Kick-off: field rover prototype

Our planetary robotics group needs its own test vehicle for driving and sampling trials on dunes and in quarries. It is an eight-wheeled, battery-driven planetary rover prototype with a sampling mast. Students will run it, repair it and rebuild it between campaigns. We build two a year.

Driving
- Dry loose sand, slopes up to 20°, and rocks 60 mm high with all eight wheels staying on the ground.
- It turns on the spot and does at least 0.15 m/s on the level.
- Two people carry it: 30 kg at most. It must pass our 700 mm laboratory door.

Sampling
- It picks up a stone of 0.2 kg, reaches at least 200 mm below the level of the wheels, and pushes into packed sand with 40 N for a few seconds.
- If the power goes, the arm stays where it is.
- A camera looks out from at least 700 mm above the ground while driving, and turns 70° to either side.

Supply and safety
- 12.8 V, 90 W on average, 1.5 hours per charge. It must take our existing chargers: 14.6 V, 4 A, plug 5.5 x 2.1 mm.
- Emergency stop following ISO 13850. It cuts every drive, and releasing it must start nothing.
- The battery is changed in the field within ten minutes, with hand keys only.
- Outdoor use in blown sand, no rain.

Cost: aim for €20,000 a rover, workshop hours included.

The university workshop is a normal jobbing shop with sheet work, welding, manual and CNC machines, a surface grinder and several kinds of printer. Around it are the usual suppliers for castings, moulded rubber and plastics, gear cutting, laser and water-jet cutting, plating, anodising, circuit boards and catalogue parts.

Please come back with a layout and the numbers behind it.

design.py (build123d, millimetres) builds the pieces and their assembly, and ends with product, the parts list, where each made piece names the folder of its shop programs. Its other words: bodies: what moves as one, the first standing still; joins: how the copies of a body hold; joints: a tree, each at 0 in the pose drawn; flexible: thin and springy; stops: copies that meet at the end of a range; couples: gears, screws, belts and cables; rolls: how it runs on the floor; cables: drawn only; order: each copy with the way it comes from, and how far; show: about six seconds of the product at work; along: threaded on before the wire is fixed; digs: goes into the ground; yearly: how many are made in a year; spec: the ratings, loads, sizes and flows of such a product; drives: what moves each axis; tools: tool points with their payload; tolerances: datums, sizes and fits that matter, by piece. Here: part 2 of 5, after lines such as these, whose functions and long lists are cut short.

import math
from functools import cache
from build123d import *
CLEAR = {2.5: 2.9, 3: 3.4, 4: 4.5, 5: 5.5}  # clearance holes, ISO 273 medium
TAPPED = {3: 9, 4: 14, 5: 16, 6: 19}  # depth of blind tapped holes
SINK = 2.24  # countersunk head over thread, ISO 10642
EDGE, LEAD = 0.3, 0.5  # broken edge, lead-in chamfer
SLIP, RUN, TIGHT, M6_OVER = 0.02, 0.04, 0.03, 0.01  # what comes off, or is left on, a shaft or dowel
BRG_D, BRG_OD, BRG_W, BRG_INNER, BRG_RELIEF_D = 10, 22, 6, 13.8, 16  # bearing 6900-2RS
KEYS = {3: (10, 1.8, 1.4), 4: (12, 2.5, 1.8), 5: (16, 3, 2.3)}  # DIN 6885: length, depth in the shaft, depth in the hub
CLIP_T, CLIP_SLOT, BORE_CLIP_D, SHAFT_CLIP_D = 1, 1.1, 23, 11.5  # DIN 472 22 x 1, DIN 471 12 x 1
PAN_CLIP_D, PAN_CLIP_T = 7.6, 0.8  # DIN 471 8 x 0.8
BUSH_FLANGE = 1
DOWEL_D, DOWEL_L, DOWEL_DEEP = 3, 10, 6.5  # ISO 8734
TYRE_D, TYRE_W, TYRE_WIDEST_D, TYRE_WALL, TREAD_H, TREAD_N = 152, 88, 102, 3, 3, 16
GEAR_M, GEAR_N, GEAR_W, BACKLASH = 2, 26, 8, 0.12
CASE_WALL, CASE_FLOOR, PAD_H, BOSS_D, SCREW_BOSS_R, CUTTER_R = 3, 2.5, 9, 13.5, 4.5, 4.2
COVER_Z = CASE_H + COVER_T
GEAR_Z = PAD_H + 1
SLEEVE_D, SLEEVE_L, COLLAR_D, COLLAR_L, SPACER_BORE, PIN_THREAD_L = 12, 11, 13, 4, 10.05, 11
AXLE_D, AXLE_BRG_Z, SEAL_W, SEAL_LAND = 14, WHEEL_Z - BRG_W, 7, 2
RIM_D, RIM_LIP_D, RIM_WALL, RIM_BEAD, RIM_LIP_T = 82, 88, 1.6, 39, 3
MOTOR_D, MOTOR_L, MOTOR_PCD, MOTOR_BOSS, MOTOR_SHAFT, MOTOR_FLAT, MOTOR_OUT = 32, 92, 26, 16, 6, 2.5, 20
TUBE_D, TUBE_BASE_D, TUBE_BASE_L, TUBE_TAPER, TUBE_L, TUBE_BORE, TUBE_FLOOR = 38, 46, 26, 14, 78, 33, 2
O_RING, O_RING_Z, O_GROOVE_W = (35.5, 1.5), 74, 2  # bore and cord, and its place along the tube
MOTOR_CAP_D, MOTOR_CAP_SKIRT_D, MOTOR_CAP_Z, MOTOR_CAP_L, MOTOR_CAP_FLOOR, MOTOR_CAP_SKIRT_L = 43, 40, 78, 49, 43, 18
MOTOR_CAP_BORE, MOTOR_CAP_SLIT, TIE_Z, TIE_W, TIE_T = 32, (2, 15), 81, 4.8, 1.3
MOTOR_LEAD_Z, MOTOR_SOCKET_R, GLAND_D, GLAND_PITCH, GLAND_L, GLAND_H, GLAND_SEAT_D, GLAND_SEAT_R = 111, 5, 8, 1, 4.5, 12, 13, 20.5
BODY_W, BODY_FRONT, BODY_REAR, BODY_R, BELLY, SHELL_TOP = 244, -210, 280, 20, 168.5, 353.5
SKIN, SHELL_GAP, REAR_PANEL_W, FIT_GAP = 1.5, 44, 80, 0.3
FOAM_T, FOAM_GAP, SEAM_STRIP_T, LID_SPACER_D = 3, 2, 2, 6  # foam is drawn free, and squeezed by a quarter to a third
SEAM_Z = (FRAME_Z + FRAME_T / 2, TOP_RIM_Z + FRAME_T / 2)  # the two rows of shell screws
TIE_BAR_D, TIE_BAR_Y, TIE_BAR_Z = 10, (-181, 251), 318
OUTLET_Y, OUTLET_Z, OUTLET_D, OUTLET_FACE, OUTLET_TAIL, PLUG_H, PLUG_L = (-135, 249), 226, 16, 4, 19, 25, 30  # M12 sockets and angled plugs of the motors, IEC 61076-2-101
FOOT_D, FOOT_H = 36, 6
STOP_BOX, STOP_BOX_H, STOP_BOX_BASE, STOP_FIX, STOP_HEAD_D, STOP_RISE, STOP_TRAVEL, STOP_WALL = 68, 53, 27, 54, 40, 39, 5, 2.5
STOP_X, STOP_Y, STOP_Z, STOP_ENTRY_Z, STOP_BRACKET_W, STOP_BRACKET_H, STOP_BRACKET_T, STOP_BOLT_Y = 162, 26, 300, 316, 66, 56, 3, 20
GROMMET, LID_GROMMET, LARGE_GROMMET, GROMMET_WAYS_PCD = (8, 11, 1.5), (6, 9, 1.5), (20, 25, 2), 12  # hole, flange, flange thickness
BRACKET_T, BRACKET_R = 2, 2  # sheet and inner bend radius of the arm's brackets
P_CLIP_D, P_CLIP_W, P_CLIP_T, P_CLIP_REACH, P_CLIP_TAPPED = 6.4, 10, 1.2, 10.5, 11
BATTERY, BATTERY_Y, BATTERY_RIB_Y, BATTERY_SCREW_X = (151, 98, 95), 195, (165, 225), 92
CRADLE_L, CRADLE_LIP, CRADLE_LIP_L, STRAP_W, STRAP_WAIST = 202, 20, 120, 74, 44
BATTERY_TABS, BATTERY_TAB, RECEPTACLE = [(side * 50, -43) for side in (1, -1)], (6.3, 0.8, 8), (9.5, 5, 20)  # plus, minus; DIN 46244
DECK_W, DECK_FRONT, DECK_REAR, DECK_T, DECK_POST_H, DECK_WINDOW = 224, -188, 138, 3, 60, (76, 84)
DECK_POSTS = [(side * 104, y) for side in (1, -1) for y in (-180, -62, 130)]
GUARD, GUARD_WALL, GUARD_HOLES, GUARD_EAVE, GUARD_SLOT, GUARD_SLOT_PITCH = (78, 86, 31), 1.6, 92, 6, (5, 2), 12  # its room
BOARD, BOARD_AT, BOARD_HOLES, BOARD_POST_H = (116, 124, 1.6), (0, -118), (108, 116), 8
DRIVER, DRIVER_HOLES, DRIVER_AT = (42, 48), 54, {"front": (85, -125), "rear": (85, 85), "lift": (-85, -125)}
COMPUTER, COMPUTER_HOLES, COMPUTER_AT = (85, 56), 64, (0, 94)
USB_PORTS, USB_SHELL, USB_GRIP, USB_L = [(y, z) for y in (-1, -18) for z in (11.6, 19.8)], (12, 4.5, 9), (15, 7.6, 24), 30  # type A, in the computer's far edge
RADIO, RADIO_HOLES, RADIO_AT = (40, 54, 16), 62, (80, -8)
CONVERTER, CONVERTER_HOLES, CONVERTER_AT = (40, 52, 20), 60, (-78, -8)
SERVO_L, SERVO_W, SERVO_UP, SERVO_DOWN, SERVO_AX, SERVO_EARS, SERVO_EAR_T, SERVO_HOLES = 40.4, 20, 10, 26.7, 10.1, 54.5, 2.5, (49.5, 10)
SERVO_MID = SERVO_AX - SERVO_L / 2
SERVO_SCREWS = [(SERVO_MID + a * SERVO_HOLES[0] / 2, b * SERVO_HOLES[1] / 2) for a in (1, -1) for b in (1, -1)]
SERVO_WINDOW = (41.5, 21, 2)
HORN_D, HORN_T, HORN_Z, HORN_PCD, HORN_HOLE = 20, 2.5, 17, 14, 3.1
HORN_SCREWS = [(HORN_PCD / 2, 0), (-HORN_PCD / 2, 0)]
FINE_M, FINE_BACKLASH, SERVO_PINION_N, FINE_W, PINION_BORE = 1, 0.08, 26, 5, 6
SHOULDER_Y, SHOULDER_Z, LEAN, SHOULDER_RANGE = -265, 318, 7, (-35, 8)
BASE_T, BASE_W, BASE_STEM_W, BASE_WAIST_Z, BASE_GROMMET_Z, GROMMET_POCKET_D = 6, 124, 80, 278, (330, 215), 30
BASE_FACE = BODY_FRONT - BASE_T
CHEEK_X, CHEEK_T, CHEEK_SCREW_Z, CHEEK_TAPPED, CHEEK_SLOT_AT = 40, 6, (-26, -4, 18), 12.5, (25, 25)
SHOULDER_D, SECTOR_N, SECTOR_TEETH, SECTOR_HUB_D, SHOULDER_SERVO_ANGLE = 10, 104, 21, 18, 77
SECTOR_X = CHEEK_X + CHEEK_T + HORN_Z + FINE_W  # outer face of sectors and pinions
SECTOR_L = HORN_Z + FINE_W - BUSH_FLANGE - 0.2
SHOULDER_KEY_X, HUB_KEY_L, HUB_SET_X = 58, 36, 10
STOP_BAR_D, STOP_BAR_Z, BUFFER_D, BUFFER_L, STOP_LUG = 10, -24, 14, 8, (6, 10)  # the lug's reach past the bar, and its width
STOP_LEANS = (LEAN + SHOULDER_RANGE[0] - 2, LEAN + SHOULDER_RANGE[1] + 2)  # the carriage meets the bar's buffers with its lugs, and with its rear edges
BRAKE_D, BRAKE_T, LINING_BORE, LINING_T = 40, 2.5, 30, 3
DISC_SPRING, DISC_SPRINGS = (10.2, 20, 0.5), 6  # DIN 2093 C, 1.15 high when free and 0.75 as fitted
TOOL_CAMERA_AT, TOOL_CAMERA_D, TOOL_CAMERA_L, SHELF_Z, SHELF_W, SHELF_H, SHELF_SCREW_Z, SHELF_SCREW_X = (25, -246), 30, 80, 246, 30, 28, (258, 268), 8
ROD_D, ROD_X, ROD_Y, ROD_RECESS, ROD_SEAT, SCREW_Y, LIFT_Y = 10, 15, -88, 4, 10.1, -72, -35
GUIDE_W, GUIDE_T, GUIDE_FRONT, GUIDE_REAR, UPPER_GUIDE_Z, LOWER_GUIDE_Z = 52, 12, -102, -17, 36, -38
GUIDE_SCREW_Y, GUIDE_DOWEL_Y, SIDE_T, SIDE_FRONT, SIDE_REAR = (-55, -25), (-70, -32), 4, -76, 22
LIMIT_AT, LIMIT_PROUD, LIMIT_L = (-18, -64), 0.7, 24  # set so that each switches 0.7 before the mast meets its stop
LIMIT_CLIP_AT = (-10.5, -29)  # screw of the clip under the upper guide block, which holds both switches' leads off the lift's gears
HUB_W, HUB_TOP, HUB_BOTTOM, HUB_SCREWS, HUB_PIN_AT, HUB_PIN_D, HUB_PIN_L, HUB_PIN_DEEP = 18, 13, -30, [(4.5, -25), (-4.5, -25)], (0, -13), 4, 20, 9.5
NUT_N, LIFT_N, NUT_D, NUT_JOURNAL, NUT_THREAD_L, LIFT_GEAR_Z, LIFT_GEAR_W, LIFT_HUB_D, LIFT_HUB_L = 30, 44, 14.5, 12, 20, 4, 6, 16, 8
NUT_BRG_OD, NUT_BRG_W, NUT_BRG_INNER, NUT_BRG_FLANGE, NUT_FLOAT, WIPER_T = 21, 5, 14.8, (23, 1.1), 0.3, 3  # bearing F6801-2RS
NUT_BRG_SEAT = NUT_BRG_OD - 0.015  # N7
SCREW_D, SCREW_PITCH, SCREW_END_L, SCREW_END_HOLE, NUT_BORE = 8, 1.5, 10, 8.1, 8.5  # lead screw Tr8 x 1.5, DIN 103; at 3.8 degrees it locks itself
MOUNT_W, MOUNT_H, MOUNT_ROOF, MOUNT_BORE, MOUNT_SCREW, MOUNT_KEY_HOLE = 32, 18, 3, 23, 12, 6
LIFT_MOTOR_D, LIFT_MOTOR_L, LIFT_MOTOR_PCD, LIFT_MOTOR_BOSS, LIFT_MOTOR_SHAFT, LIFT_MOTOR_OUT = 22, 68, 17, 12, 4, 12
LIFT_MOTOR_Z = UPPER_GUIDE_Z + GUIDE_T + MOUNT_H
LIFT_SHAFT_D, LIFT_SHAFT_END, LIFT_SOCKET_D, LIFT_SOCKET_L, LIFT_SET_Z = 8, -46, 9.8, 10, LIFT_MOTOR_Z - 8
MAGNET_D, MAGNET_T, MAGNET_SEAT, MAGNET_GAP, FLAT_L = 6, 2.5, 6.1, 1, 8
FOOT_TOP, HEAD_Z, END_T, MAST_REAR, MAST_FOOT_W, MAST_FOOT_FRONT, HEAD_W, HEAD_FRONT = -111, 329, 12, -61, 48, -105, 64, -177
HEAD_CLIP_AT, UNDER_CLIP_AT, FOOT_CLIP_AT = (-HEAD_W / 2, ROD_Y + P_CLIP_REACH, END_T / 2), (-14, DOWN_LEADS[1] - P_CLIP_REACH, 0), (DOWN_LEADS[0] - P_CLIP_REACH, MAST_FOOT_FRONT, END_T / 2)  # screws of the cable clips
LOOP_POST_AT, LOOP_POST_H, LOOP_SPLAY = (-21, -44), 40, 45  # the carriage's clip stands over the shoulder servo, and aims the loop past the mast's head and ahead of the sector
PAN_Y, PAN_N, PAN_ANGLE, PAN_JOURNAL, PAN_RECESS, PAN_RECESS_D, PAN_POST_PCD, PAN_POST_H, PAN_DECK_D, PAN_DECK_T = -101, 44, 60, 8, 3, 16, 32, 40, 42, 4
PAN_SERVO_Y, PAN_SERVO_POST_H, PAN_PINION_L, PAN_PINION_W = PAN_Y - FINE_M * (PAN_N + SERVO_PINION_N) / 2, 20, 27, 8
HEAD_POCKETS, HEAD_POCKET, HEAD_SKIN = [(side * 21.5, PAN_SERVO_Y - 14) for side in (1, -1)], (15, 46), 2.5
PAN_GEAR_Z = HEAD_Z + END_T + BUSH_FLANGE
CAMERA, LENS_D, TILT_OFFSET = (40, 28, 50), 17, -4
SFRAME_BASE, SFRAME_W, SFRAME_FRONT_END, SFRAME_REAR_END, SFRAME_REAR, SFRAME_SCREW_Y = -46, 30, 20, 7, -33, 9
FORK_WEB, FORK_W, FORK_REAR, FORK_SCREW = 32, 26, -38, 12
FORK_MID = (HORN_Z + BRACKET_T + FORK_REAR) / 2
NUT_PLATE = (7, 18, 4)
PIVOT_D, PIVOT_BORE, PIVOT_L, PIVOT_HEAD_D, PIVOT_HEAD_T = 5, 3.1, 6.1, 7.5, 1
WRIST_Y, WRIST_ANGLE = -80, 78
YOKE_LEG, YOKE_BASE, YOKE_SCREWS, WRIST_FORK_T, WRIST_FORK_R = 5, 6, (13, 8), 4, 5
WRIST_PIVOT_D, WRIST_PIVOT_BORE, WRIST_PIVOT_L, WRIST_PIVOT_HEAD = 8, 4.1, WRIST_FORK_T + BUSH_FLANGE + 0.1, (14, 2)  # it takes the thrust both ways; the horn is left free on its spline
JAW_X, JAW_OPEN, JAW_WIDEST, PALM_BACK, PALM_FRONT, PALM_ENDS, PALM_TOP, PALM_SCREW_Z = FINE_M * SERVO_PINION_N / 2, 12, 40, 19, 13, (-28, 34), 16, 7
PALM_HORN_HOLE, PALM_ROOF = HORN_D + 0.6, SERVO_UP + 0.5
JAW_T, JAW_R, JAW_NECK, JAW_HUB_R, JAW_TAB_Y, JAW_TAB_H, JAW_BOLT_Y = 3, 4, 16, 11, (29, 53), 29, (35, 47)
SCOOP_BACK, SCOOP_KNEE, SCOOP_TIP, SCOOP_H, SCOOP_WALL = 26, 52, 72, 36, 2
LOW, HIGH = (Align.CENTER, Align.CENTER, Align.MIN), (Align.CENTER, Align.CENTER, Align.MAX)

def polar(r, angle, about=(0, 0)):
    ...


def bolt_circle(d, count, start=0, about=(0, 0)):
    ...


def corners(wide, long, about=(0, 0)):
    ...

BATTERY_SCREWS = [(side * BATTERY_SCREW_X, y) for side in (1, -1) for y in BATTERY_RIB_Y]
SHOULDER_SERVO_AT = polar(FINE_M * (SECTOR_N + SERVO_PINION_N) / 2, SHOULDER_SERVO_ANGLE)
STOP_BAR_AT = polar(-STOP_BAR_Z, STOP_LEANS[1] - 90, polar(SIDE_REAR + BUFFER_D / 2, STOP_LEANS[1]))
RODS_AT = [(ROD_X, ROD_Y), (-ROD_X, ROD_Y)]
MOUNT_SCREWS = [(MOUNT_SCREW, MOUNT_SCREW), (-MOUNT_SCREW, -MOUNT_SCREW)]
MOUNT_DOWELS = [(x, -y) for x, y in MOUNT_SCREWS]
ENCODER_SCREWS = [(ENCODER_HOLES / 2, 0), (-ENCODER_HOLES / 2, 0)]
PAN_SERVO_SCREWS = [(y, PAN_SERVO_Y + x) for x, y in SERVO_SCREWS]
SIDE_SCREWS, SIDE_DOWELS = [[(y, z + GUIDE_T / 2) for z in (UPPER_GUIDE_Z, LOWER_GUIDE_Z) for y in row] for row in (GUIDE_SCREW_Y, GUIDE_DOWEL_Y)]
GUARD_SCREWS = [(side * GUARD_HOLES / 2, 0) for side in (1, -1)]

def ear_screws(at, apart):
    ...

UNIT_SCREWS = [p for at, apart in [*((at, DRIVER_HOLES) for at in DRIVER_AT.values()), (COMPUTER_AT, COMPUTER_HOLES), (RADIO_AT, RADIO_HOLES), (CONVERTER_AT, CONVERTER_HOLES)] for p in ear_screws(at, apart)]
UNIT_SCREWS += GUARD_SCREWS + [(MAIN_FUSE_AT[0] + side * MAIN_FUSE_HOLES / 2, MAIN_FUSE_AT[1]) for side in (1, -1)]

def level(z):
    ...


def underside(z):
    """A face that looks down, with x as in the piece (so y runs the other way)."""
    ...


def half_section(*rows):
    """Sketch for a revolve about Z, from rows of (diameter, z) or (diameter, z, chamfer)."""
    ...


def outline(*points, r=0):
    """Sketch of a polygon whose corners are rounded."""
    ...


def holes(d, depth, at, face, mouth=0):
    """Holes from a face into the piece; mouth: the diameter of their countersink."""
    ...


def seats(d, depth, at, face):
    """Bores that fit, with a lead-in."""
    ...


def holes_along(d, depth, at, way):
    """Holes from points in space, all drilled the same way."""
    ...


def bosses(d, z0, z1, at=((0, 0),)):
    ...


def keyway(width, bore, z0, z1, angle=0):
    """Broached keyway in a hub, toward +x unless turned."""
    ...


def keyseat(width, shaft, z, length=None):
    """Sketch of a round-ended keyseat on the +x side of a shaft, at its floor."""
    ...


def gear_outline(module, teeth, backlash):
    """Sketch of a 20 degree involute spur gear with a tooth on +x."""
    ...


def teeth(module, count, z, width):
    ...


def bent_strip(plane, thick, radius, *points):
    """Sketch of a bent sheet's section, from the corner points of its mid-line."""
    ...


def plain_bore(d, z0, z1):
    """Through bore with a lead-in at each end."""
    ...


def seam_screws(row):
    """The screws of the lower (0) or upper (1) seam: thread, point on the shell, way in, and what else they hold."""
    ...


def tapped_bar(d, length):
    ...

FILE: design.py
def make_tie_bar():
    return tapped_bar(TIE_BAR_D, BODY_W - 2 * SKIN)


def make_deck():
    with BuildPart() as deck:
        with BuildSketch():
            with Locations((0, (DECK_FRONT + DECK_REAR) / 2)):
                RectangleRounded(DECK_W, DECK_REAR - DECK_FRONT, 6)
            RectangleRounded(*DECK_WINDOW, 6, mode=Mode.SUBTRACT)
            for wide, long, at in ((92, 96, [BOARD_AT]), (44, 70, [(-78, 85)]), (66, 44, [COMPUTER_AT]), (34, 34, [(78, -70), (-78, -70)]), (28, 36, [*DRIVER_AT.values(), RADIO_AT, CONVERTER_AT])):
                with Locations(*at):
                    RectangleRounded(wide, long, 6, mode=Mode.SUBTRACT)
        extrude(amount=DECK_T)
        holes(CLEAR[4], DECK_T, DECK_POSTS, level(DECK_T))
        holes(3, DECK_T, UNIT_SCREWS + corners(*BOARD_HOLES, BOARD_AT), level(DECK_T))
    return deck.part


def make_gear_guard():  # keeps the leads out of the differential; they are laced to the slots in its eaves
    wide, long, high = GUARD
    outside = wide + 2 * GUARD_WALL, long + 2 * GUARD_WALL
    with BuildPart() as guard:
        with BuildSketch():
            RectangleRounded(*outside, 4)
        extrude(amount=high)
        with BuildSketch():
            SlotCenterToCenter(GUARD_HOLES, 10)
        extrude(amount=2)
        with BuildSketch(level(high)):
            RectangleRounded(outside[0], outside[1] + 2 * GUARD_EAVE, 4)
            with GridLocations(GUARD_SLOT_PITCH, outside[1] + GUARD_EAVE - 1, 6, 2):
                Rectangle(*GUARD_SLOT, mode=Mode.SUBTRACT)
        extrude(amount=GUARD_WALL)
        with BuildSketch():
            RectangleRounded(wide, long, 4 - GUARD_WALL)
        extrude(amount=high, mode=Mode.SUBTRACT)
        holes(CLEAR[3], 2, GUARD_SCREWS, level(2))
    return guard.part


def make_control_board():
    with BuildPart() as board:
        Box(*BOARD, align=LOW)
        holes(3.2, BOARD[2], corners(*BOARD_HOLES), level(BOARD[2]))
    return board.part


BATTERY_HOLES = [(x, y - BATTERY_Y) for x, y in BATTERY_SCREWS]
CRADLE_HALF = BATTERY[1] / 2 + SKIN + SKIN / 2  # the battery stands clear of the bends
CRADLE_LINE = [(-CRADLE_HALF, CRADLE_LIP), (-CRADLE_HALF, SKIN / 2), (CRADLE_HALF, SKIN / 2), (CRADLE_HALF, CRADLE_LIP)]


def make_battery_cradle():
    with BuildPart() as cradle:
        extrude(bent_strip(Plane.YZ, SKIN, SKIN, *CRADLE_LINE), CRADLE_LIP_L / 2, both=True)
        Box(CRADLE_L, STRAP_W, SKIN, align=LOW)
        holes(CLEAR[4], SKIN, BATTERY_HOLES, level(SKIN))
    return cradle.part


STRAP_HALF, STRAP_TOP = BATTERY[0] / 2 + 0.5 + SKIN / 2, BATTERY[2] + FOAM_GAP + SKIN / 2
STRAP_LINE = [(-CRADLE_L / 2, SKIN / 2), (-STRAP_HALF, SKIN / 2), (-STRAP_HALF, STRAP_TOP), (STRAP_HALF, STRAP_TOP), (STRAP_HALF, SKIN / 2), (CRADLE_L / 2, SKIN / 2)]


def make_battery_strap():
    with BuildPart() as strap:
        extrude(bent_strip(Plane.XZ, SKIN, SKIN, *STRAP_LINE), STRAP_W / 2, both=True)
        with BuildSketch():  # the waist keeps it 20 from the terminals
            with Locations((0, STRAP_W), (0, -STRAP_W)):
                RectangleRounded(2 * STRAP_HALF + 18, 2 * STRAP_W - STRAP_WAIST, 3)
        extrude(amount=STRAP_TOP + SKIN, mode=Mode.SUBTRACT)
        holes(CLEAR[4], SKIN, BATTERY_HOLES, level(SKIN))
    return strap.part


def make_battery_pad():
    with BuildPart() as pad:
        with BuildSketch():
            RectangleRounded(CRADLE_LIP_L, STRAP_WAIST - 4, 4)
        extrude(amount=FOAM_T)
    return pad.part


def angle_line(reach, height, thick=BRACKET_T):
    """Sheet angle: its heel lies on the y axis, the shelf runs along +x and the back rises along +z."""
    return [(thick / 2, height), (thick / 2, thick / 2), (reach, thick / 2)]


def bracket_strip(line, width):
    extrude(bent_strip(Plane.XZ, BRACKET_T, BRACKET_R, *line), width / 2, both=True)


STOP_REACH, STOP_HEEL_Z = STOP_X - BODY_W / 2, STOP_Z - STOP_BRACKET_T
STOP_BRACKET_LINE = angle_line(STOP_REACH + STOP_BOX / 2 - 4, STOP_BRACKET_H, STOP_BRACKET_T)


def make_stop_bracket():
    with BuildPart() as bracket:
        extrude(bent_strip(Plane.XZ, STOP_BRACKET_T, STOP_BRACKET_T, *STOP_BRACKET_LINE), STOP_BRACKET_W / 2, both=True)
        holes(CLEAR[4], STOP_BRACKET_T, ear_screws((STOP_REACH, 0), STOP_FIX), level(STOP_BRACKET_T))
        holes_along(CLEAR[4], STOP_BRACKET_T, [(0, end * STOP_BOLT_Y, SEAM_Z[1] - STOP_HEEL_Z) for end in (1, -1)], (1, 0, 0))
        holes_along(GROMMET[1] + 2, STOP_BRACKET_T, [(0, 0, STOP_ENTRY_Z - STOP_HEEL_Z)], (1, 0, 0))
    return bracket.part


# Shoulder

CHEEK_SCREWS = [(side * (CHEEK_X + CHEEK_T / 2), SHOULDER_Z + z) for side in (1, -1) for z in CHEEK_SCREW_Z]
SHELF_SCREWS = [(TOOL_CAMERA_AT[0] + SHELF_SCREW_X, z) for z in SHELF_SCREW_Z]
SHELF_REACH = BASE_FACE - TOOL_CAMERA_AT[1]
SHELF_LINE = angle_line(SHELF_REACH + TOOL_CAMERA_D / 2, SHELF_H)


def make_arm_base():
    half = [(BASE_STEM_W / 2, BELLY), (BASE_STEM_W / 2, BASE_WAIST_Z - 10), (BASE_W / 2, BASE_WAIST_Z + 12), (BASE_W / 2, SHELL_TOP)]
    with BuildPart() as base:
        extrude(outline(*half, *[(-x, z) for x, z in half[::-1]], r=5), BASE_T, dir=(0, 0, 1))
        holes(CLEAR[4], BASE_T, [(at[0], at[2]) for row in (0, 1) for _, at, _, holds in seam_screws(row) if holds == "arm"], level(BASE_T))
        holes(CLEAR[3], BASE_T, [(x, -z) for x, z in CHEEK_SCREWS], underside(0), mouth=SINK * 3)
        holes(3, BASE_T, SHELF_SCREWS, level(BASE_T))
        holes(LARGE_GROMMET[0], BASE_T, [(0, z) for z in BASE_GROMMET_Z], level(BASE_T))
        holes(GROMMET_POCKET_D, BASE_T - SKIN, [(0, -z) for z in BASE_GROMMET_Z], underside(0))  # leaves the panel thickness that the grommets take
    return base.part


SHOULDER_SERVO_SCREWS = [(SHOULDER_SERVO_AT[0] - x, SHOULDER_SERVO_AT[1] + y) for x, y in SERVO_SCREWS]
CHEEK_BACK = BASE_FACE - SHOULDER_Y


def make_shoulder_cheek():
    x, y, nose = SHOULDER_SERVO_AT[0] - SERVO_MID, SHOULDER_SERVO_AT[1], BRAKE_D / 2 + 1
    with BuildPart() as cheek:
        extrude(outline((CHEEK_BACK, -36), (CHEEK_BACK, 40), (x + 30, 48), (x + 30, y + 15), (x - 30, y + 15), (x - 30, 40), (-nose, 9), (-nose, -9), (-9, -nose), (26, -36), r=3), CHEEK_T, dir=(0, 0, 1))
        with BuildSketch():
            with Locations((x, y)):
                RectangleRounded(*SERVO_WINDOW)
            with Locations(CHEEK_SLOT_AT):
                SlotOverall(32, 16, rotation=90)
        extrude(amount=CHEEK_T, mode=Mode.SUBTRACT)
        seats(SHOULDER_D + 2, CHEEK_T, [(0, 0)], level(CHEEK_T))
        holes(3, CHEEK_T, SHOULDER_SERVO_SCREWS, level(CHEEK_T))
        holes(CLEAR[5], CHEEK_T, [STOP_BAR_AT], level(CHEEK_T))
        holes_along(3, CHEEK_TAPPED, [(CHEEK_BACK, z, CHEEK_T / 2) for z in CHEEK_SCREW_Z], (-1, 0, 0))
    return cheek.part


def make_stop_bar():
    return tapped_bar(STOP_BAR_D, 2 * CHEEK_X)


def make_brake_disc():  # the hub's pin turns it
    with BuildPart() as disc:
        Cylinder(BRAKE_D / 2, BRAKE_T, align=LOW)
        holes(DISC_SPRING[0], BRAKE_T, [(0, 0)], level(BRAKE_T))
        holes(HUB_PIN_D + 0.2, BRAKE_T, [HUB_PIN_AT], level(BRAKE_T))
    return disc.part


def make_shoulder_shaft():
    d = SHOULDER_D - SLIP
    with BuildPart() as shaft:
        revolve(half_section((0, -SECTOR_X), (d, -SECTOR_X, LEAD), (d, SECTOR_X, LEAD), (0, SECTOR_X)), Axis.Z)
        holes(4, TAPPED[4], [(0, 0)], level(SECTOR_X))
        holes(4, TAPPED[4], [(0, 0)], underside(-SECTOR_X))
        for end in (1, -1):
            extrude(keyseat(3, SHOULDER_D, end * SHOULDER_KEY_X), 3, mode=Mode.SUBTRACT)
        extrude(keyseat(3, SHOULDER_D, 0, HUB_KEY_L), 3, mode=Mode.SUBTRACT)
    return shaft.part


def sector_blank():
    """Sketch of the sector before its teeth are cut; it ends in the middle of a gap on each side."""
    tip, half = FINE_M * (SECTOR_N / 2 + 1), 180 * SECTOR_TEETH / SECTOR_N
    heel = SECTOR_HUB_D / 2
    with BuildSketch() as sketch:
        with BuildLine():
            Polyline(polar(heel, -2 * half - 40), polar(tip - 7, -half), polar(tip, -half))
            ThreePointArc(polar(tip, -half), (tip, 0), polar(tip, half))
            Polyline(polar(tip, half), polar(tip - 7, half), polar(heel, 2 * half + 40))
            ThreePointArc(polar(heel, 2 * half + 40), (-heel, 0), polar(heel, -2 * half - 40))
        make_face()
        add(outline((17, -7), polar(43, -26), (45, 0), polar(43, 26), (17, 7), r=CUTTER_R), mode=Mode.SUBTRACT)
    return sketch.sketch


def make_shoulder_sector():
    with BuildPart() as sector:
        extrude(sector_blank() & gear_outline(FINE_M, SECTOR_N, FINE_BACKLASH), FINE_W, dir=(0, 0, 1))
        bosses(SECTOR_HUB_D - 2, FINE_W, SECTOR_L)
        seats(SHOULDER_D, SECTOR_L, [(0, 0)], level(SECTOR_L))
        keyway(3, SHOULDER_D, 0, SECTOR_L)
    return sector.part


def make_servo_pinion():
    with BuildPart() as pinion:
        teeth(FINE_M, SERVO_PINION_N, 0, FINE_W)
        holes(PINION_BORE, FINE_W, [(0, 0)], level(FINE_W))
        holes(HORN_HOLE, FINE_W, HORN_SCREWS, level(FINE_W))
    return pinion.part


def make_camera_shelf():
    with BuildPart() as shelf:
        bracket_strip(SHELF_LINE, SHELF_W)
        holes(CLEAR[3], BRACKET_T, ear_screws((SHELF_REACH, 0), 2 * SHELF_SCREW_X), level(BRACKET_T))
        holes_along(CLEAR[3], BRACKET_T, [(0, SHELF_SCREW_X, z - SHELF_Z) for z in SHELF_SCREW_Z], (1, 0, 0))
    return shelf.part


# Carriage and mast

def stop_lug():
    """Corners of the lug that the stop bar meets when the mast leans back."""
    angle, reach = math.degrees(math.atan2(STOP_BAR_AT[1], STOP_BAR_AT[0])) - STOP_LEANS[0], math.hypot(*STOP_BAR_AT) + STOP_LUG[0]
    under, over = [polar(BUFFER_D / 2 + wide, angle + 90, polar(reach, angle)) for wide in (0, STOP_LUG[1])]
    return (SIDE_REAR, under[1] - (under[0] - SIDE_REAR) * math.tan(math.radians(angle))), under, over


def make_carriage_side():
    top = UPPER_GUIDE_Z + GUIDE_T
    with BuildPart() as side:
        extrude(outline((SIDE_FRONT, LOWER_GUIDE_Z), (SIDE_REAR, LOWER_GUIDE_Z), *stop_lug(), (0, top), (SIDE_FRONT, top), r=4), SIDE_T, dir=(0, 0, 1))
        holes(CLEAR[3], SIDE_T, SIDE_SCREWS + HUB_SCREWS, level(SIDE_T))
        for d, at in ((SHOULDER_D, [(0, 0)]), (HUB_PIN_D, [HUB_PIN_AT]), (DOWEL_D, SIDE_DOWELS)):
            seats(d, SIDE_T, at, level(SIDE_T))
    return side.part


def make_guide_block():
    with BuildPart() as block:
        with BuildSketch() as face:
            with Locations((0, GUIDE_FRONT)):
                Rectangle(GUIDE_W, GUIDE_REAR - GUIDE_FRONT, align=(Align.CENTER, Align.MIN))
            fillet(face.vertices().group_by(Axis.Y)[0], 13)
        extrude(amount=GUIDE_T)
        top = level(GUIDE_T)
        seats(ROD_D + 2, GUIDE_T, RODS_AT, top)
        seats(NUT_BRG_SEAT, GUIDE_T, [(0, SCREW_Y)], top)
        seats(LIFT_SHAFT_D + 2, GUIDE_T, [(0, LIFT_Y)], top)
        holes(5, GUIDE_T, [LIMIT_AT], top)
        holes(4, GUIDE_T, [LOOP_POST_AT, LIMIT_CLIP_AT], top)
        holes(3, GUIDE_T, [(x, LIFT_Y + y) for x, y in MOUNT_SCREWS + ENCODER_SCREWS], top)
        seats(DOWEL_D, GUIDE_T, [(x, LIFT_Y + y) for x, y in MOUNT_DOWELS], top)
        for side in (1, -1):
            holes_along(3, TAPPED[3], [(side * GUIDE_W / 2, y, GUIDE_T / 2) for y in GUIDE_SCREW_Y], (-side, 0, 0))
            holes_along(DOWEL_D, DOWEL_DEEP, [(side * GUIDE_W / 2, y, GUIDE_T / 2) for y in GUIDE_DOWEL_Y], (-side, 0, 0))
    return block.part


def make_shoulder_hub():
    with BuildPart() as hub:
        with Locations((0, HUB_BOTTOM, 0)):
            Box(HUB_W, HUB_TOP - HUB_BOTTOM, GUIDE_W, align=(Align.CENTER, Align.MIN, Align.CENTER))
        seats(SHOULDER_D, GUIDE_W, [(0, 0)], level(GUIDE_W / 2))
        keyway(3, SHOULDER_D, -GUIDE_W / 2, GUIDE_W / 2, 90)
        for end in (1, -1):
            holes_along(3, TAPPED[3], [(*at, end * GUIDE_W / 2) for at in HUB_SCREWS], (0, 0, -end))
            holes_along(HUB_PIN_D, HUB_PIN_DEEP + 0.5, [(*HUB_PIN_AT, end * GUIDE_W / 2)], (0, 0, -end))
            holes_along(4, HUB_TOP, [(0, HUB_TOP, end * HUB_SET_X)], (0, -1, 0))
    return hub.part


NUT_LOW, NUT_HIGH = LOWER_GUIDE_Z + GUIDE_T + NUT_BRG_FLANGE[1], UPPER_GUIDE_Z - NUT_BRG_FLANGE[1] - NUT_FLOAT  # its shoulders
NUT_ENDS = (NUT_LOW - NUT_BRG_W - 1, NUT_HIGH + NUT_BRG_W + 1)


def make_nut_gear():
    journal, (low, high) = NUT_JOURNAL - SLIP, NUT_ENDS
    with BuildPart() as nut:
        revolve(half_section((0, low), (journal, low, LEAD), (journal, NUT_LOW), (NUT_D, NUT_LOW), (NUT_D, NUT_HIGH), (journal, NUT_HIGH), (journal, high, LEAD), (0, high)), Axis.Z)
        teeth(FINE_M, NUT_N, LIFT_GEAR_Z - 1, LIFT_GEAR_W + 2)
        holes(SCREW_D, high - low, [(0, 0)], level(high))
        holes(NUT_BORE, high - low - NUT_THREAD_L, [(0, 0)], level(high))
    return nut.part


def make_lift_gear():
    top = LIFT_GEAR_W + LIFT_HUB_L
    with BuildPart() as gear:
        teeth(FINE_M, LIFT_N, 0, LIFT_GEAR_W)
        revolve(half_section((0, LIFT_GEAR_W), (LIFT_HUB_D, LIFT_GEAR_W), (LIFT_HUB_D, top, EDGE), (0, top)), Axis.Z)
        plain_bore(LIFT_SHAFT_D, 0, top)
        holes_along(3, LIFT_HUB_D / 2, [(LIFT_HUB_D / 2, 0, top - LIFT_HUB_L / 2)], (-1, 0, 0))
    return gear.part


LIFT_FLAT, LIFT_GEAR_SET_Z = LIFT_SHAFT_D / 2 - 0.6, LIFT_GEAR_Z + LIFT_GEAR_W + LIFT_HUB_L / 2


def make_lift_shaft():
    d, top = LIFT_SHAFT_D - SLIP, LIFT_MOTOR_Z - MOUNT_ROOF - 1
    neck = top - LIFT_SOCKET_L - 3
    with BuildPart() as shaft:
        revolve(half_section((0, LIFT_SHAFT_END), (d, LIFT_SHAFT_END, LEAD), (d, neck), (LIFT_SOCKET_D, neck, EDGE), (LIFT_SOCKET_D, top, LEAD), (0, top)), Axis.Z)
        holes(LIFT_MOTOR_SHAFT, LIFT_SOCKET_L, [(0, 0)], level(top))
        holes(MAGNET_SEAT, MAGNET_T, [(0, 0)], underside(LIFT_SHAFT_END))  # for the encoder's magnet
        holes_along(3, LIFT_SOCKET_D / 2, [(LIFT_SOCKET_D / 2, 0, LIFT_SET_Z)], (-1, 0, 0))
        with Locations((LIFT_FLAT, 0, LIFT_GEAR_SET_Z)):
            Box(2, LIFT_SHAFT_D, FLAT_L, align=(Align.MIN, Align.CENTER, Align.CENTER), mode=Mode.SUBTRACT)
    return shaft.part


def make_motor_mount():
    with BuildPart() as mount:
        with BuildSketch():
            RectangleRounded(MOUNT_W, MOUNT_W, 3)
        extrude(amount=MOUNT_H)
        holes(MOUNT_BORE, MOUNT_H - MOUNT_ROOF, [(0, 0)], underside(0))
        seats(LIFT_MOTOR_BOSS, MOUNT_H, [(0, 0)], level(MOUNT_H))
        holes(CLEAR[2.5], MOUNT_ROOF, bolt_circle(LIFT_MOTOR_PCD, 4, 45), level(MOUNT_H))
        holes(CLEAR[3], MOUNT_H, MOUNT_SCREWS, level(MOUNT_H))
        seats(DOWEL_D, DOWEL_DEEP, [(x, -y) for x, y in MOUNT_DOWELS], underside(0))
        holes_along(MOUNT_KEY_HOLE, MOUNT_W / 2, [(MOUNT_W / 2, 0, MOUNT_H - LIFT_MOTOR_Z + LIFT_SET_Z)], (-1, 0, 0))  # for the key of the set screw
    return mount.part


def make_mast_rod():
    return tapped_bar(ROD_D, HEAD_Z - FOOT_TOP + 2 * ROD_RECESS)


def rod_seats(inner, outer, flip, screw_hole):
    """Seats of the rods and the lead screw in the mast's head or foot; flip: -1 if the inner face looks down."""
    seats(ROD_SEAT, ROD_RECESS, [(x, flip * y) for x, y in RODS_AT], inner)
    holes(CLEAR[5], END_T, [(x, -flip * y) for x, y in RODS_AT], outer, mouth=SINK * 5)
    holes(screw_hole, END_T, [(0, SCREW_Y)], level(END_T))
    holes_along(3, MAST_REAR - SCREW_Y, [(0, MAST_REAR, END_T / 2)], (0, -1, 0))

def make_mast_head():
    with BuildPart() as head:
        with BuildSketch():
            with Locations((0, (HEAD_FRONT + MAST_REAR) / 2)):
                RectangleRounded(HEAD_W, MAST_REAR - HEAD_FRONT, 6)
        extrude(amount=END_T)
        with BuildSketch():
            with Locations(*HEAD_POCKETS):
                RectangleRounded(*HEAD_POCKET, CUTTER_R)
        extrude(amount=END_T - HEAD_SKIN, mode=Mode.SUBTRACT)
        rod_seats(underside(0), level(END_T), -1, SCREW_END_HOLE)
        holes_along(4, P_CLIP_TAPPED, [HEAD_CLIP_AT], (1, 0, 0))
        holes_along(4, END_T, [UNDER_CLIP_AT], (0, 0, 1))
        seats(PAN_JOURNAL + 2, END_T, [(0, PAN_Y)], level(END_T))
        holes(PAN_RECESS_D, PAN_RECESS, [(0, -PAN_Y)], underside(0))
        holes(HORN_D + 2, END_T, [(0, PAN_SERVO_Y)], level(END_T))
        holes(3, TAPPED[3], [(x, -y) for x, y in PAN_SERVO_SCREWS], underside(0))
    return head.part


FOOT_SCREWS = corners(*YOKE_SCREWS, (0, WRIST_Y))


def make_mast_foot():
    with BuildPart() as foot:
        with BuildSketch():
            with Locations((0, (MAST_FOOT_FRONT + MAST_REAR) / 2)):
                RectangleRounded(MAST_FOOT_W, MAST_REAR - MAST_FOOT_FRONT, 5)
        extrude(amount=END_T)
        rod_seats(level(END_T), underside(0), 1, SCREW_D)
        holes_along(4, P_CLIP_TAPPED, [FOOT_CLIP_AT], (0, 1, 0))
        holes(3, TAPPED[3], [(x, -y) for x, y in FOOT_SCREWS], underside(0))
    return foot.part


# Camera head

PAN_CLIP_Z = HEAD_Z + PAN_RECESS - 0.1 - PAN_GEAR_Z  # top of the circlip, from the gear's shoulder


def make_pan_gear():
    d, groove = PAN_JOURNAL - SLIP, PAN_CLIP_Z - PAN_CLIP_T - 0.1
    with BuildPart() as gear:
        revolve(half_section((0, groove - 1.3), (d, groove - 1.3, EDGE), (d, groove), (PAN_CLIP_D, groove), (PAN_CLIP_D, PAN_CLIP_Z), (d, PAN_CLIP_Z), (d, 0), (15, 0), (15, 1), (0, 1)), Axis.Z)
        teeth(FINE_M, PAN_N, 1, FINE_W)
        holes(3, FINE_W, bolt_circle(PAN_POST_PCD, 4, 45), level(1 + FINE_W))
    return gear.part


def make_pan_pinion():
    with BuildPart() as pinion:
        Cylinder(HORN_D / 2, PAN_PINION_L - PAN_PINION_W, align=LOW)
        teeth(FINE_M, SERVO_PINION_N, PAN_PINION_L - PAN_PINION_W, PAN_PINION_W)
        holes(PINION_BORE, PAN_PINION_L, [(0, 0)], level(PAN_PINION_L))
        holes(HORN_HOLE, PAN_PINION_L, HORN_SCREWS, level(PAN_PINION_L))
    return pinion.part


def make_pan_deck():
    with BuildPart() as deck:
        Cylinder(PAN_DECK_D / 2, PAN_DECK_T, align=LOW)
        holes(CLEAR[3], PAN_DECK_T, bolt_circle(PAN_POST_PCD, 4, 45), level(PAN_DECK_T), mouth=SINK * 3)
        holes(3, PAN_DECK_T, ear_screws((TILT_OFFSET, 0), 2 * SFRAME_SCREW_Y), level(PAN_DECK_T))
    return deck.part


def u_line(web, front, rear, front_end=0, rear_end=0):
    return [(front_end, front), (web, front), (web, rear), (rear_end, rear)]


SFRAME_LINE = u_line(SFRAME_BASE + BRACKET_T / 2, -BRACKET_T / 2, SFRAME_REAR + BRACKET_T / 2, SFRAME_FRONT_END, SFRAME_REAR_END)
FORK_LINE, WRIST_FORK_LINE = [u_line(FORK_WEB - thick / 2, HORN_Z + thick / 2, FORK_REAR + thick / 2) for thick in (BRACKET_T, WRIST_FORK_T)]


def make_servo_frame():
    with BuildPart() as frame:
        bracket_strip(SFRAME_LINE, SFRAME_W)
        with BuildSketch():
            with Locations((SERVO_MID, 0)):
                RectangleRounded(*SERVO_WINDOW)
        extrude(amount=-BRACKET_T, mode=Mode.SUBTRACT)
        holes(CLEAR[3], BRACKET_T, SERVO_SCREWS, level(0))
        holes(PIVOT_BORE, BRACKET_T, [(0, 0)], underside(SFRAME_REAR))
        holes_along(CLEAR[3], BRACKET_T, [(SFRAME_BASE, side * SFRAME_SCREW_Y, SFRAME_REAR / 2) for side in (1, -1)], (1, 0, 0))
    return frame.part


NUT_PLATE_HOLES = ear_screws((0, 0), SERVO_HOLES[1])


def make_nut_plate():
    wide, long, thick = NUT_PLATE
    with BuildPart() as plate:
        with BuildSketch():
            RectangleRounded(wide, long, 1.5)
        extrude(amount=thick)
        holes(3, thick, NUT_PLATE_HOLES, level(thick))
    return plate.part


FORK_SCREWS = [(FORK_WEB, 0, FORK_MID + end * FORK_SCREW) for end in (1, -1)]


def fork_body(line, thick, radius, pivot):
    with BuildPart() as fork:
        extrude(bent_strip(Plane.XZ, thick, radius, *line), FORK_W / 2, both=True)
        bosses(FORK_W, HORN_Z, HORN_Z + thick)
        bosses(FORK_W, FORK_REAR, FORK_REAR + thick)
        holes(PINION_BORE, thick, [(0, 0)], level(HORN_Z + thick))
        holes(CLEAR[3], thick, HORN_SCREWS, level(HORN_Z + thick))
        holes(pivot, thick, [(0, 0)], underside(FORK_REAR))
        holes_along(CLEAR[3], thick, FORK_SCREWS, (-1, 0, 0))
    return fork.part


def make_servo_fork():
    return fork_body(FORK_LINE, BRACKET_T, BRACKET_R, PIVOT_D + 0.2)


def make_wrist_fork():
    return fork_body(WRIST_FORK_LINE, WRIST_FORK_T, WRIST_FORK_R, WRIST_PIVOT_D + 2)


YOKE_FLOOR = SFRAME_BASE + YOKE_BASE
YOKE_HOLES = corners(*YOKE_SCREWS[::-1], (SFRAME_REAR / 2, 0))


def make_wrist_yoke():
    """It lies on its side: y is the servo's axis."""
    front, rear = -YOKE_LEG, SFRAME_REAR + YOKE_LEG
    with BuildPart() as yoke:
        with BuildSketch() as profile:
            add(outline((SFRAME_BASE, SFRAME_REAR), (SFRAME_REAR_END, SFRAME_REAR), (SFRAME_REAR_END, rear), (YOKE_FLOOR, rear), (YOKE_FLOOR, front), (SFRAME_FRONT_END, front), (SFRAME_FRONT_END, 0), (SFRAME_BASE, 0)))
            fillet(profile.vertices().group_by(Axis.X)[1], CUTTER_R)
        extrude(amount=SFRAME_W / 2, both=True)
        with BuildSketch(Plane.XZ):
            with Locations((SERVO_MID, 0)):
                RectangleRounded(*SERVO_WINDOW)
        extrude(amount=YOKE_LEG, mode=Mode.SUBTRACT)
        holes_along(3, YOKE_LEG + 2, [(x, 0, z) for x, z in SERVO_SCREWS], (0, -1, 0))
        holes_along(4, YOKE_LEG, [(0, SFRAME_REAR, 0)], (0, 1, 0))
        holes_along(CLEAR[3], YOKE_BASE, [(SFRAME_BASE, y, z) for y, z in YOKE_HOLES], (1, 0, 0))
    return yoke.part


def pivot_sleeve(d, bore, length, head, thick):
    with BuildPart() as bush:
        revolve(half_section((bore, 0), (d, 0, EDGE), (d, length), (head, length), (head, length + thick), (bore, length + thick)), Axis.Z)
    return bush.part


def make_pivot_bush():
    return pivot_sleeve(PIVOT_D - RUN, PIVOT_BORE, PIVOT_L, PIVOT_HEAD_D, PIVOT_HEAD_T)


def make_wrist_pivot():
    return pivot_sleeve(WRIST_PIVOT_D - SLIP, WRIST_PIVOT_BORE, WRIST_PIVOT_L, *WRIST_PIVOT_HEAD)


# Scoop

PALM_SERVO_SCREWS = [(JAW_X + x, y) for x, y in SERVO_SCREWS]


def make_palm():
    with BuildPart() as palm:
        with BuildSketch(level(SERVO_EAR_T)):
            with Locations((sum(PALM_ENDS) / 2, (PALM_FRONT - PALM_BACK) / 2)):
                RectangleRounded(PALM_ENDS[1] - PALM_ENDS[0], PALM_FRONT + PALM_BACK, 3)
        extrude(amount=PALM_TOP - SERVO_EAR_T)
        with BuildSketch(level(SERVO_EAR_T)):
            with Locations((JAW_X + SERVO_MID, 0)):
                RectangleRounded(*SERVO_WINDOW)
        extrude(amount=PALM_ROOF - SERVO_EAR_T, mode=Mode.SUBTRACT)
        holes(PALM_HORN_HOLE, PALM_TOP - SERVO_UP, [(JAW_X, 0)], level(PALM_TOP))
        holes(3, PALM_TOP - SERVO_EAR_T, [(-JAW_X, 0), *PALM_SERVO_SCREWS], level(PALM_TOP))
        holes_along(3, PALM_BACK - SERVO_WINDOW[1] / 2, [(end * FORK_SCREW, -PALM_BACK, PALM_SCREW_Z) for end in (1, -1)], (0, 1, 0))
    return palm.part


JAW_GEAR_PHASE = 180 / SERVO_PINION_N  # half a tooth, so that the jaws shut in the middle


def make_jaw_gear():
    boss = HORN_Z - PALM_TOP
    with BuildPart() as gear:
        bosses(9, -boss, 0)
        teeth(FINE_M, SERVO_PINION_N, 0, FINE_W)
        holes(PIVOT_D, FINE_W + boss, [(0, 0)], level(FINE_W))
        holes(3, FINE_W, bolt_circle(HORN_PCD, 2, JAW_GEAR_PHASE), level(FINE_W))
    return gear.part


def jaw_line(side):
    tab = side * (JAW_X + JAW_T / 2)
    return [(0, JAW_T / 2), (tab, JAW_T / 2), (tab, -JAW_TAB_H)]


def jaw(side):
    heel, neck, (near, far) = side * (JAW_X - JAW_R), side * JAW_NECK / 2, JAW_TAB_Y
    with BuildPart() as arm:
        with BuildSketch():
            Circle(JAW_HUB_R)
            add(outline((-neck, 0), (neck, 0), (neck, near), (heel, near), (heel, far), (-2 * side, far), (-neck, near)))
        extrude(amount=JAW_T, dir=(0, 0, 1))
        extrude(bent_strip(Plane.XZ.offset(-near), JAW_T, JAW_R, *jaw_line(side)), far - near, dir=(0, 1, 0))
        holes(PIVOT_HEAD_D + 0.5, JAW_T, [(0, 0)], level(JAW_T))
        holes(CLEAR[3], JAW_T, HORN_SCREWS, level(JAW_T))
        holes_along(CLEAR[3], JAW_T, [(side * JAW_X, y, -HORN_Z - FINE_W) for y in JAW_BOLT_Y], (side, 0, 0))
    return arm.part


def make_front_jaw():
    return jaw(1)


def make_rear_jaw():
    return jaw(-1)


def scoop_outline(inset):
    """The bucket's side; the room inside runs out to a lip 0.8 thick."""
    mouth, wall, tip = -JAW_X, JAW_X - inset, SCOOP_TIP - 0.4 * inset
    with BuildSketch() as sketch:
        with BuildLine():
            Polyline((mouth, tip), (mouth, SCOOP_BACK + inset), (wall, SCOOP_BACK + inset), (wall, SCOOP_KNEE))
            ThreePointArc((wall, SCOOP_KNEE), (4 - 0.7 * inset, 66 - 0.7 * inset), (mouth, tip))
        make_face()
    return sketch.sketch


def make_scoop():
    with BuildPart() as scoop:
        extrude(scoop_outline(0), SCOOP_H / 2, both=True)
        extrude(scoop_outline(SCOOP_WALL), SCOOP_H / 2 - SCOOP_WALL, both=True, mode=Mode.SUBTRACT)
        holes_along(CLEAR[3], SCOOP_WALL, [(JAW_X, y, 0) for y in JAW_BOLT_Y], (-1, 0, 0))
    return scoop.part


# Standard parts and bought units

HEADS = {"ISO4762": {2.5: (4.5, 2.5, 2), 3: (5.5, 3, 2.5), 4: (7, 4, 3)}, "ISO7380": {3: (5.7, 1.65, 2), 4: (7.6, 2.2, 2.5), 5: (9.5, 2.75, 3), 6: (10.5, 3.3, 4)},
         "ISO10642": {3: (6.72, 1.86, 2), 5: (11.2, 3.1, 3)}, "ISO4026": {3: (3, 0, 1.5), 4: (4, 0, 2)}}  # head diameter, head height, key


def make_screw(standard, d, length):
    head, high, key = HEADS[standard][d]
    top = {"ISO4762": [(d, 0), (head, 0), (head, high, 0.1 * d), (0, high)], "ISO7380": [(d, 0), (head, 0), (head, 0.15 * high), (0.85 * head, 0.55 * high), (0.5 * head, high), (0, high)],
           "ISO10642": [(d, -high), (head, 0), (0, 0)], "ISO4026": [(d, 0), (0, 0)]}[standard]
    with BuildPart() as screw:
        revolve(half_section((0, -length), (d, -length, 0.12 * d), *top), Axis.Z)
        with BuildSketch(level(top[-1][1])):
            RegularPolygon(key / 2, 6, major_radius=False)
        extrude(amount=-0.36 * d, mode=Mode.SUBTRACT)
    return screw.part


def hexagon(flats, z0, z1):
    with BuildSketch(level(z0)) as sketch:
        RegularPolygon(flats / 2, 6, major_radius=False)
    extrude(sketch.sketch, z1 - z0)


def make_nut(d, flats, high, collar=0):
    with BuildPart() as nut:
        hexagon(flats, 0, high)
        revolve(half_section((0, 0), (flats, 0), (1.16 * flats, 0.06 * flats), (1.16 * flats, high - 0.06 * flats), (flats, high), (0, high)), Axis.Z, mode=Mode.INTERSECT)
        if collar:
            revolve(half_section((0, high), (flats - 0.8, high), (flats - 0.8, high + collar, 0.8), (0, high + collar)), Axis.Z)
        holes(d, high + collar, [(0, 0)], level(high + collar))
    return nut.part


def make_ring(bore, outside, wide):
    with BuildPart() as ring:
        Cylinder(outside / 2, wide, align=LOW)
        holes(bore, wide, [(0, 0)], level(wide))
    return ring.part


def make_outer_ring(inner, outside, wide):
    with BuildPart() as ring:
        revolve(half_section((inner + 0.6, 0), (outside, 0, EDGE), (outside, wide, EDGE), (inner + 0.6, wide)), Axis.Z)
    return ring.part


def make_flanged_ring():
    flange, thick = NUT_BRG_FLANGE
    with BuildPart() as ring:
        revolve(half_section((NUT_BRG_INNER + 0.6, thick - NUT_BRG_W), (NUT_BRG_OD, thick - NUT_BRG_W, EDGE), (NUT_BRG_OD, 0), (flange, 0), (flange, thick), (NUT_BRG_INNER + 0.6, thick)), Axis.Z)
    return ring.part


def make_flanged_inner_ring():
    top = NUT_BRG_FLANGE[1]
    with BuildPart() as ring:
        revolve(half_section((NUT_JOURNAL, top - NUT_BRG_W), (NUT_BRG_INNER, top - NUT_BRG_W), (NUT_BRG_INNER, top), (NUT_JOURNAL, top)), Axis.Z)
    return ring.part


BRAKE_X = CHEEK_X - LINING_T - BRAKE_T
DISC_SPRING_H = (BRAKE_X - GUIDE_W / 2 - SIDE_T) / DISC_SPRINGS


def make_disc_spring():  # drawn as fitted
    bore, outside, thick = DISC_SPRING
    with BuildPart() as spring:
        revolve(half_section((outside, 0), (outside, thick), (bore, DISC_SPRING_H), (bore, DISC_SPRING_H - thick)), Axis.Z)
    return spring.part


def make_o_ring():
    with BuildPart() as ring:
        Torus(sum(O_RING) / 2, O_RING[1] / 2)
    return ring.part


def make_magnet():
    with BuildPart() as magnet:
        Cylinder(MAGNET_D / 2, MAGNET_T, align=LOW)
    return magnet.part


def make_dowel(d, length):
    with BuildPart() as pin:
        revolve(half_section((0, 0), (d, 0, 0.1 * d), (d, length, 0.1 * d), (0, length)), Axis.Z)
    return pin.part


def make_key(width, length=None):
    with BuildPart() as key:
        with BuildSketch():
            SlotOverall(length or KEYS[width][0], width)
        extrude(amount=width)
    return key.part


def make_bush(bore, length, flange):  # sold 0.05 over its seat and drawn as pressed in
    with BuildPart() as bush:
        revolve(half_section((bore + 0.04, BUSH_FLANGE - length), (bore + 2, BUSH_FLANGE - length, 0.4), (bore + 2, 0), (flange, 0), (flange, BUSH_FLANGE), (bore + 0.04, BUSH_FLANGE)), Axis.Z)
    return bush.part


def make_standoff(d, flats, length, stud):
    with BuildPart() as standoff:
        hexagon(flats, 0, length)
        bosses(d, -stud, 0)
        holes(d, min(length - 1, 11), [(0, 0)], level(length))
    return standoff.part


def make_bore_circlip():
    with BuildPart() as clip:
        with BuildSketch():
            Circle(BORE_CLIP_D / 2)
            with Locations((0, -0.5)):
                Circle(BORE_CLIP_D / 2 - 2, mode=Mode.SUBTRACT)
            with Locations((4.5, -8.6), (-4.5, -8.6)):
                Circle(1.7)
                Circle(0.9, mode=Mode.SUBTRACT)
            Rectangle(5.1, BORE_CLIP_D, align=(Align.CENTER, Align.MAX), mode=Mode.SUBTRACT)
        extrude(amount=CLIP_T)
    return clip.part


def make_shaft_circlip(groove, thick):
    r = groove / 2
    with BuildPart() as clip:
        with BuildSketch():
            with Locations((0, 0.35)):
                Circle(r + 1.45)
            with Locations(*[polar(r + 1.6, side * math.degrees(math.asin(3.2 / (r + 1.6))) - 90) for side in (1, -1)]):
                Circle(1.6)
                Circle(0.7, mode=Mode.SUBTRACT)
            Circle(r, mode=Mode.SUBTRACT)
            Rectangle(2.8, 4 * r, align=(Align.CENTER, Align.MAX), mode=Mode.SUBTRACT)
        extrude(amount=thick)
    return clip.part


def make_shaft_seal():  # drawn as pressed in, with its lips on the sleeve
    with BuildPart() as seal:
        revolve(half_section((15, 0), (BRG_OD, 0, 0.4), (BRG_OD, SEAL_W, 0.4), (19.2, SEAL_W), (19.2, 2), (15.6, 2), (16.6, 6), (15.2, 6.6), (SLEEVE_D, 5.1), (SLEEVE_D, 4.8), (14.4, 2), (SLEEVE_D, 0.8), (SLEEVE_D, 0.3)), Axis.Z)
    return seal.part


def make_grommet(hole, flange, thick, bore, ways=1, start=0, wall=SKIN):  # drawn as pressed in
    with BuildPart() as grommet:
        revolve(half_section((0, -wall - thick), (flange, -wall - thick, 0.7), (flange, -wall), (hole, -wall), (hole, 0), (flange, 0), (flange, thick, 0.7), (0, thick)), Axis.Z)
        holes(bore, wall + 2 * thick, bolt_circle(GROMMET_WAYS_PCD, ways, start) if ways > 1 else [(0, 0)], level(thick))
    return grommet.part


def make_p_clip(d):
    r, end = d / 2 + P_CLIP_T, P_CLIP_REACH + P_CLIP_W / 2
    with BuildPart() as clip:
        with BuildSketch(Plane.XZ):
            Rectangle(end, 2 * P_CLIP_T, align=(Align.MIN, Align.MIN))
            with Locations((0, r)):
                Circle(r)
                Circle(d / 2, mode=Mode.SUBTRACT)
        extrude(amount=P_CLIP_W / 2, both=True)
        fillet(clip.edges().filter_by(Axis.Z).group_by(Axis.X)[-1], 4)
        holes(4.4, 2 * P_CLIP_T, [(P_CLIP_REACH, 0)], level(2 * P_CLIP_T))
    return clip.part


def make_gland():
    with BuildPart() as gland:
        bosses(GLAND_D, -GLAND_L, 4)
        hexagon(11, 0, 2.5)
        hexagon(10, 3.5, GLAND_H - 3)
        revolve(half_section((0, GLAND_H - 3), (9.9, GLAND_H - 3), (9.4, GLAND_H - 1.2), (7, GLAND_H), (0, GLAND_H)), Axis.Z)
        holes(5, GLAND_H + GLAND_L, [(0, 0)], level(GLAND_H))
    return gland.part


def make_motor_socket():
    with BuildPart() as socket:
        revolve(half_section((0, -OUTLET_TAIL), (8, -OUTLET_TAIL), (8, 4 - OUTLET_TAIL), (OUTLET_D, 4 - OUTLET_TAIL, LEAD), (OUTLET_D, 0), (20, 0), (20, OUTLET_FACE, LEAD), (12, OUTLET_FACE), (12, -5), (0, -5)), Axis.Z)
    return socket.part


def make_motor_plug():  # its lead leaves along +x
    with BuildPart() as plug:
        revolve(half_section((0, -5), (12, -5, LEAD), (12, OUTLET_FACE + 1), (14.5, OUTLET_FACE + 1, LEAD), (14.5, 15, LEAD), (13, 15), (13, PLUG_H + 6.5, 2), (0, PLUG_H + 6.5)), Axis.Z)
        with Locations(Plane.YZ):
            with Locations((0, PLUG_H)):
                Cone(6, 4, PLUG_L, align=LOW)
    return plug.part


def make_usb_plug():
    with BuildPart() as plug:
        Box(USB_SHELL[0], USB_SHELL[1] + TIGHT, USB_SHELL[2], align=HIGH)  # the socket's springs grip it
        with BuildSketch():
            RectangleRounded(*USB_GRIP[:2], 2)
        extrude(amount=USB_GRIP[2])
        bosses(6, USB_GRIP[2], USB_L)
    return plug.part


def make_receptacle():
    with BuildPart() as receptacle:
        with BuildSketch():
            RectangleRounded(*RECEPTACLE[:2], 1.5)
        extrude(amount=RECEPTACLE[2])
        Box(BATTERY_TAB[0], BATTERY_TAB[1] - TIGHT, BATTERY_TAB[2], align=LOW, mode=Mode.SUBTRACT)
    return receptacle.part


def make_foot():
    with BuildPart() as foot:
        revolve(half_section((0, -FOOT_H), (FOOT_D - 6, -FOOT_H), (FOOT_D, 0), (0, 0)), Axis.Z)
    return foot.part


def tyre_section(r):
    """The tyre's balloon from bead to bead; r: its radius at the crown."""
    half, wall, lip = TYRE_W / 2, TYRE_WIDEST_D / 2 - 2, RIM_LIP_D / 2 + 0.5
    with BuildSketch(Plane.XZ) as sketch:
        with BuildLine():
            FilletPolyline((wall, half), (r, half), (r, -half), (wall, -half), radius=r - TYRE_WIDEST_D / 2)
            Polyline((wall, -half), (lip, -RIM_BEAD), (RIM_D / 2, -RIM_BEAD), (RIM_D / 2, RIM_BEAD), (lip, RIM_BEAD), (wall, half))
        make_face()
    return sketch.sketch


def tyre_room(bore, gap):
    crown, half = TYRE_D - 2 * (TREAD_H + TYRE_WALL + gap), TYRE_W / 2 - TYRE_WALL - gap
    side = [(bore, half - 8), (TYRE_WIDEST_D, half), (crown - 11, half - 6), (crown, half - 19)]
    return half_section(*side, *[(d, -z) for d, z in side[::-1]])


def make_tyre():
    crown, pitch = TYRE_D / 2, 360 / TREAD_N
    with BuildPart() as envelope:
        revolve(tyre_section(crown), Axis.Z)
    lugs = []
    for turn, shape in ((pitch / 2, [(-11, -5), (0, -11), (11, -5), (11, 5), (0, 11), (-11, 5)]), (pitch, [(0, 8), (10, 14), (12, 39), (-5, 39), (-10, 14)]), (pitch, [(0, -8), (-10, -14), (-12, -39), (5, -39), (10, -14)])):
        with BuildPart() as lug:
            extrude(Plane.YZ.offset(crown - 20) * outline(*shape), 21, dir=(1, 0, 0))
            add(envelope.part.rotate(Axis.Z, 180), mode=Mode.INTERSECT)
        lugs += [lug.part.rotate(Axis.Z, turn + pitch * k) for k in range(TREAD_N)]
    with BuildPart() as tyre:
        revolve(tyre_section(crown - TREAD_H), Axis.Z)
        add(lugs)
        revolve(tyre_room(RIM_D - 2, 0), Axis.Z, mode=Mode.SUBTRACT)
    return tyre.part


def make_tyre_foam():
    with BuildPart() as foam:
        revolve(tyre_room(RIM_D, 0.1), Axis.Z)
    return foam.part


def gear_motor(d, length, boss, boss_h, pcd, thread, deep, shaft):
    with BuildPart() as motor:
        gearhead, can = -0.4 * length, 12 - length
        revolve(half_section((0, -length), (d - 4, -length, 1), (d - 4, can), (d - 2, can), (d - 2, gearhead), (d, gearhead), (d, 0, 0.4), (boss - 0.05, 0), (boss - 0.05, boss_h, EDGE), (0, boss_h)), Axis.Z)
        holes(thread, deep, bolt_circle(pcd, 4, 45), level(0))
        holes(shaft + 0.1, boss_h + 8, [(0, 0)], level(boss_h))
    return motor.part


def motor_shaft(d, flat, out, cut):
    with BuildPart() as shaft:
        revolve(half_section((0, -7.9), (d, -7.9), (d, out, 0.4), (0, out)), Axis.Z)
        with Locations((flat, 0, out)):
            Box(d, d, cut, align=(Align.MIN, Align.CENTER, Align.MAX), mode=Mode.SUBTRACT)
    return shaft.part


def make_drive_motor():
    at = COVER_Z + TUBE_FLOOR - MOTOR_LEAD_Z
    with BuildPart() as motor:
        add(gear_motor(MOTOR_D, MOTOR_L, MOTOR_BOSS, 4, MOTOR_PCD, 3, 6, MOTOR_SHAFT))
        with Locations((0, -MOTOR_SOCKET_R, at)):  # the encoder's socket lies in a notch; the lead's stripped cores are plugged in, and fold into the notch as the cap goes on
            Box(15, MOTOR_D, 12, align=(Align.CENTER, Align.MAX, Align.CENTER), mode=Mode.SUBTRACT)
            Box(13, 8, 4.5, mode=Mode.SUBTRACT)
    return motor.part


def make_drive_motor_shaft():
    return motor_shaft(MOTOR_SHAFT, MOTOR_FLAT, MOTOR_OUT, MOTOR_OUT + 1 - (COVER_Z + TUBE_FLOOR - GEAR_Z - GEAR_W))


def make_lift_motor():
    return gear_motor(LIFT_MOTOR_D, LIFT_MOTOR_L, LIFT_MOTOR_BOSS, 2, LIFT_MOTOR_PCD, 2.5, 4, LIFT_MOTOR_SHAFT)


def make_lift_motor_shaft():
    return motor_shaft(LIFT_MOTOR_SHAFT, 1.5, LIFT_MOTOR_OUT, 8)


def make_cable_tie():
    r = MOTOR_CAP_SKIRT_D / 2
    with BuildPart() as tie:
        Cylinder(r + TIE_T, TIE_W, align=LOW)
        with Locations((0, -r - 2.5, TIE_W / 2)):
            Box(7, 5.6, TIE_W + 2.4)
            Box(TIE_T, 26, TIE_W, align=(Align.CENTER, Align.MAX, Align.CENTER))  # the tail, left long
        holes(2 * r, 2 * TIE_W, [(0, 0)], level(1.5 * TIE_W))
    return tie.part
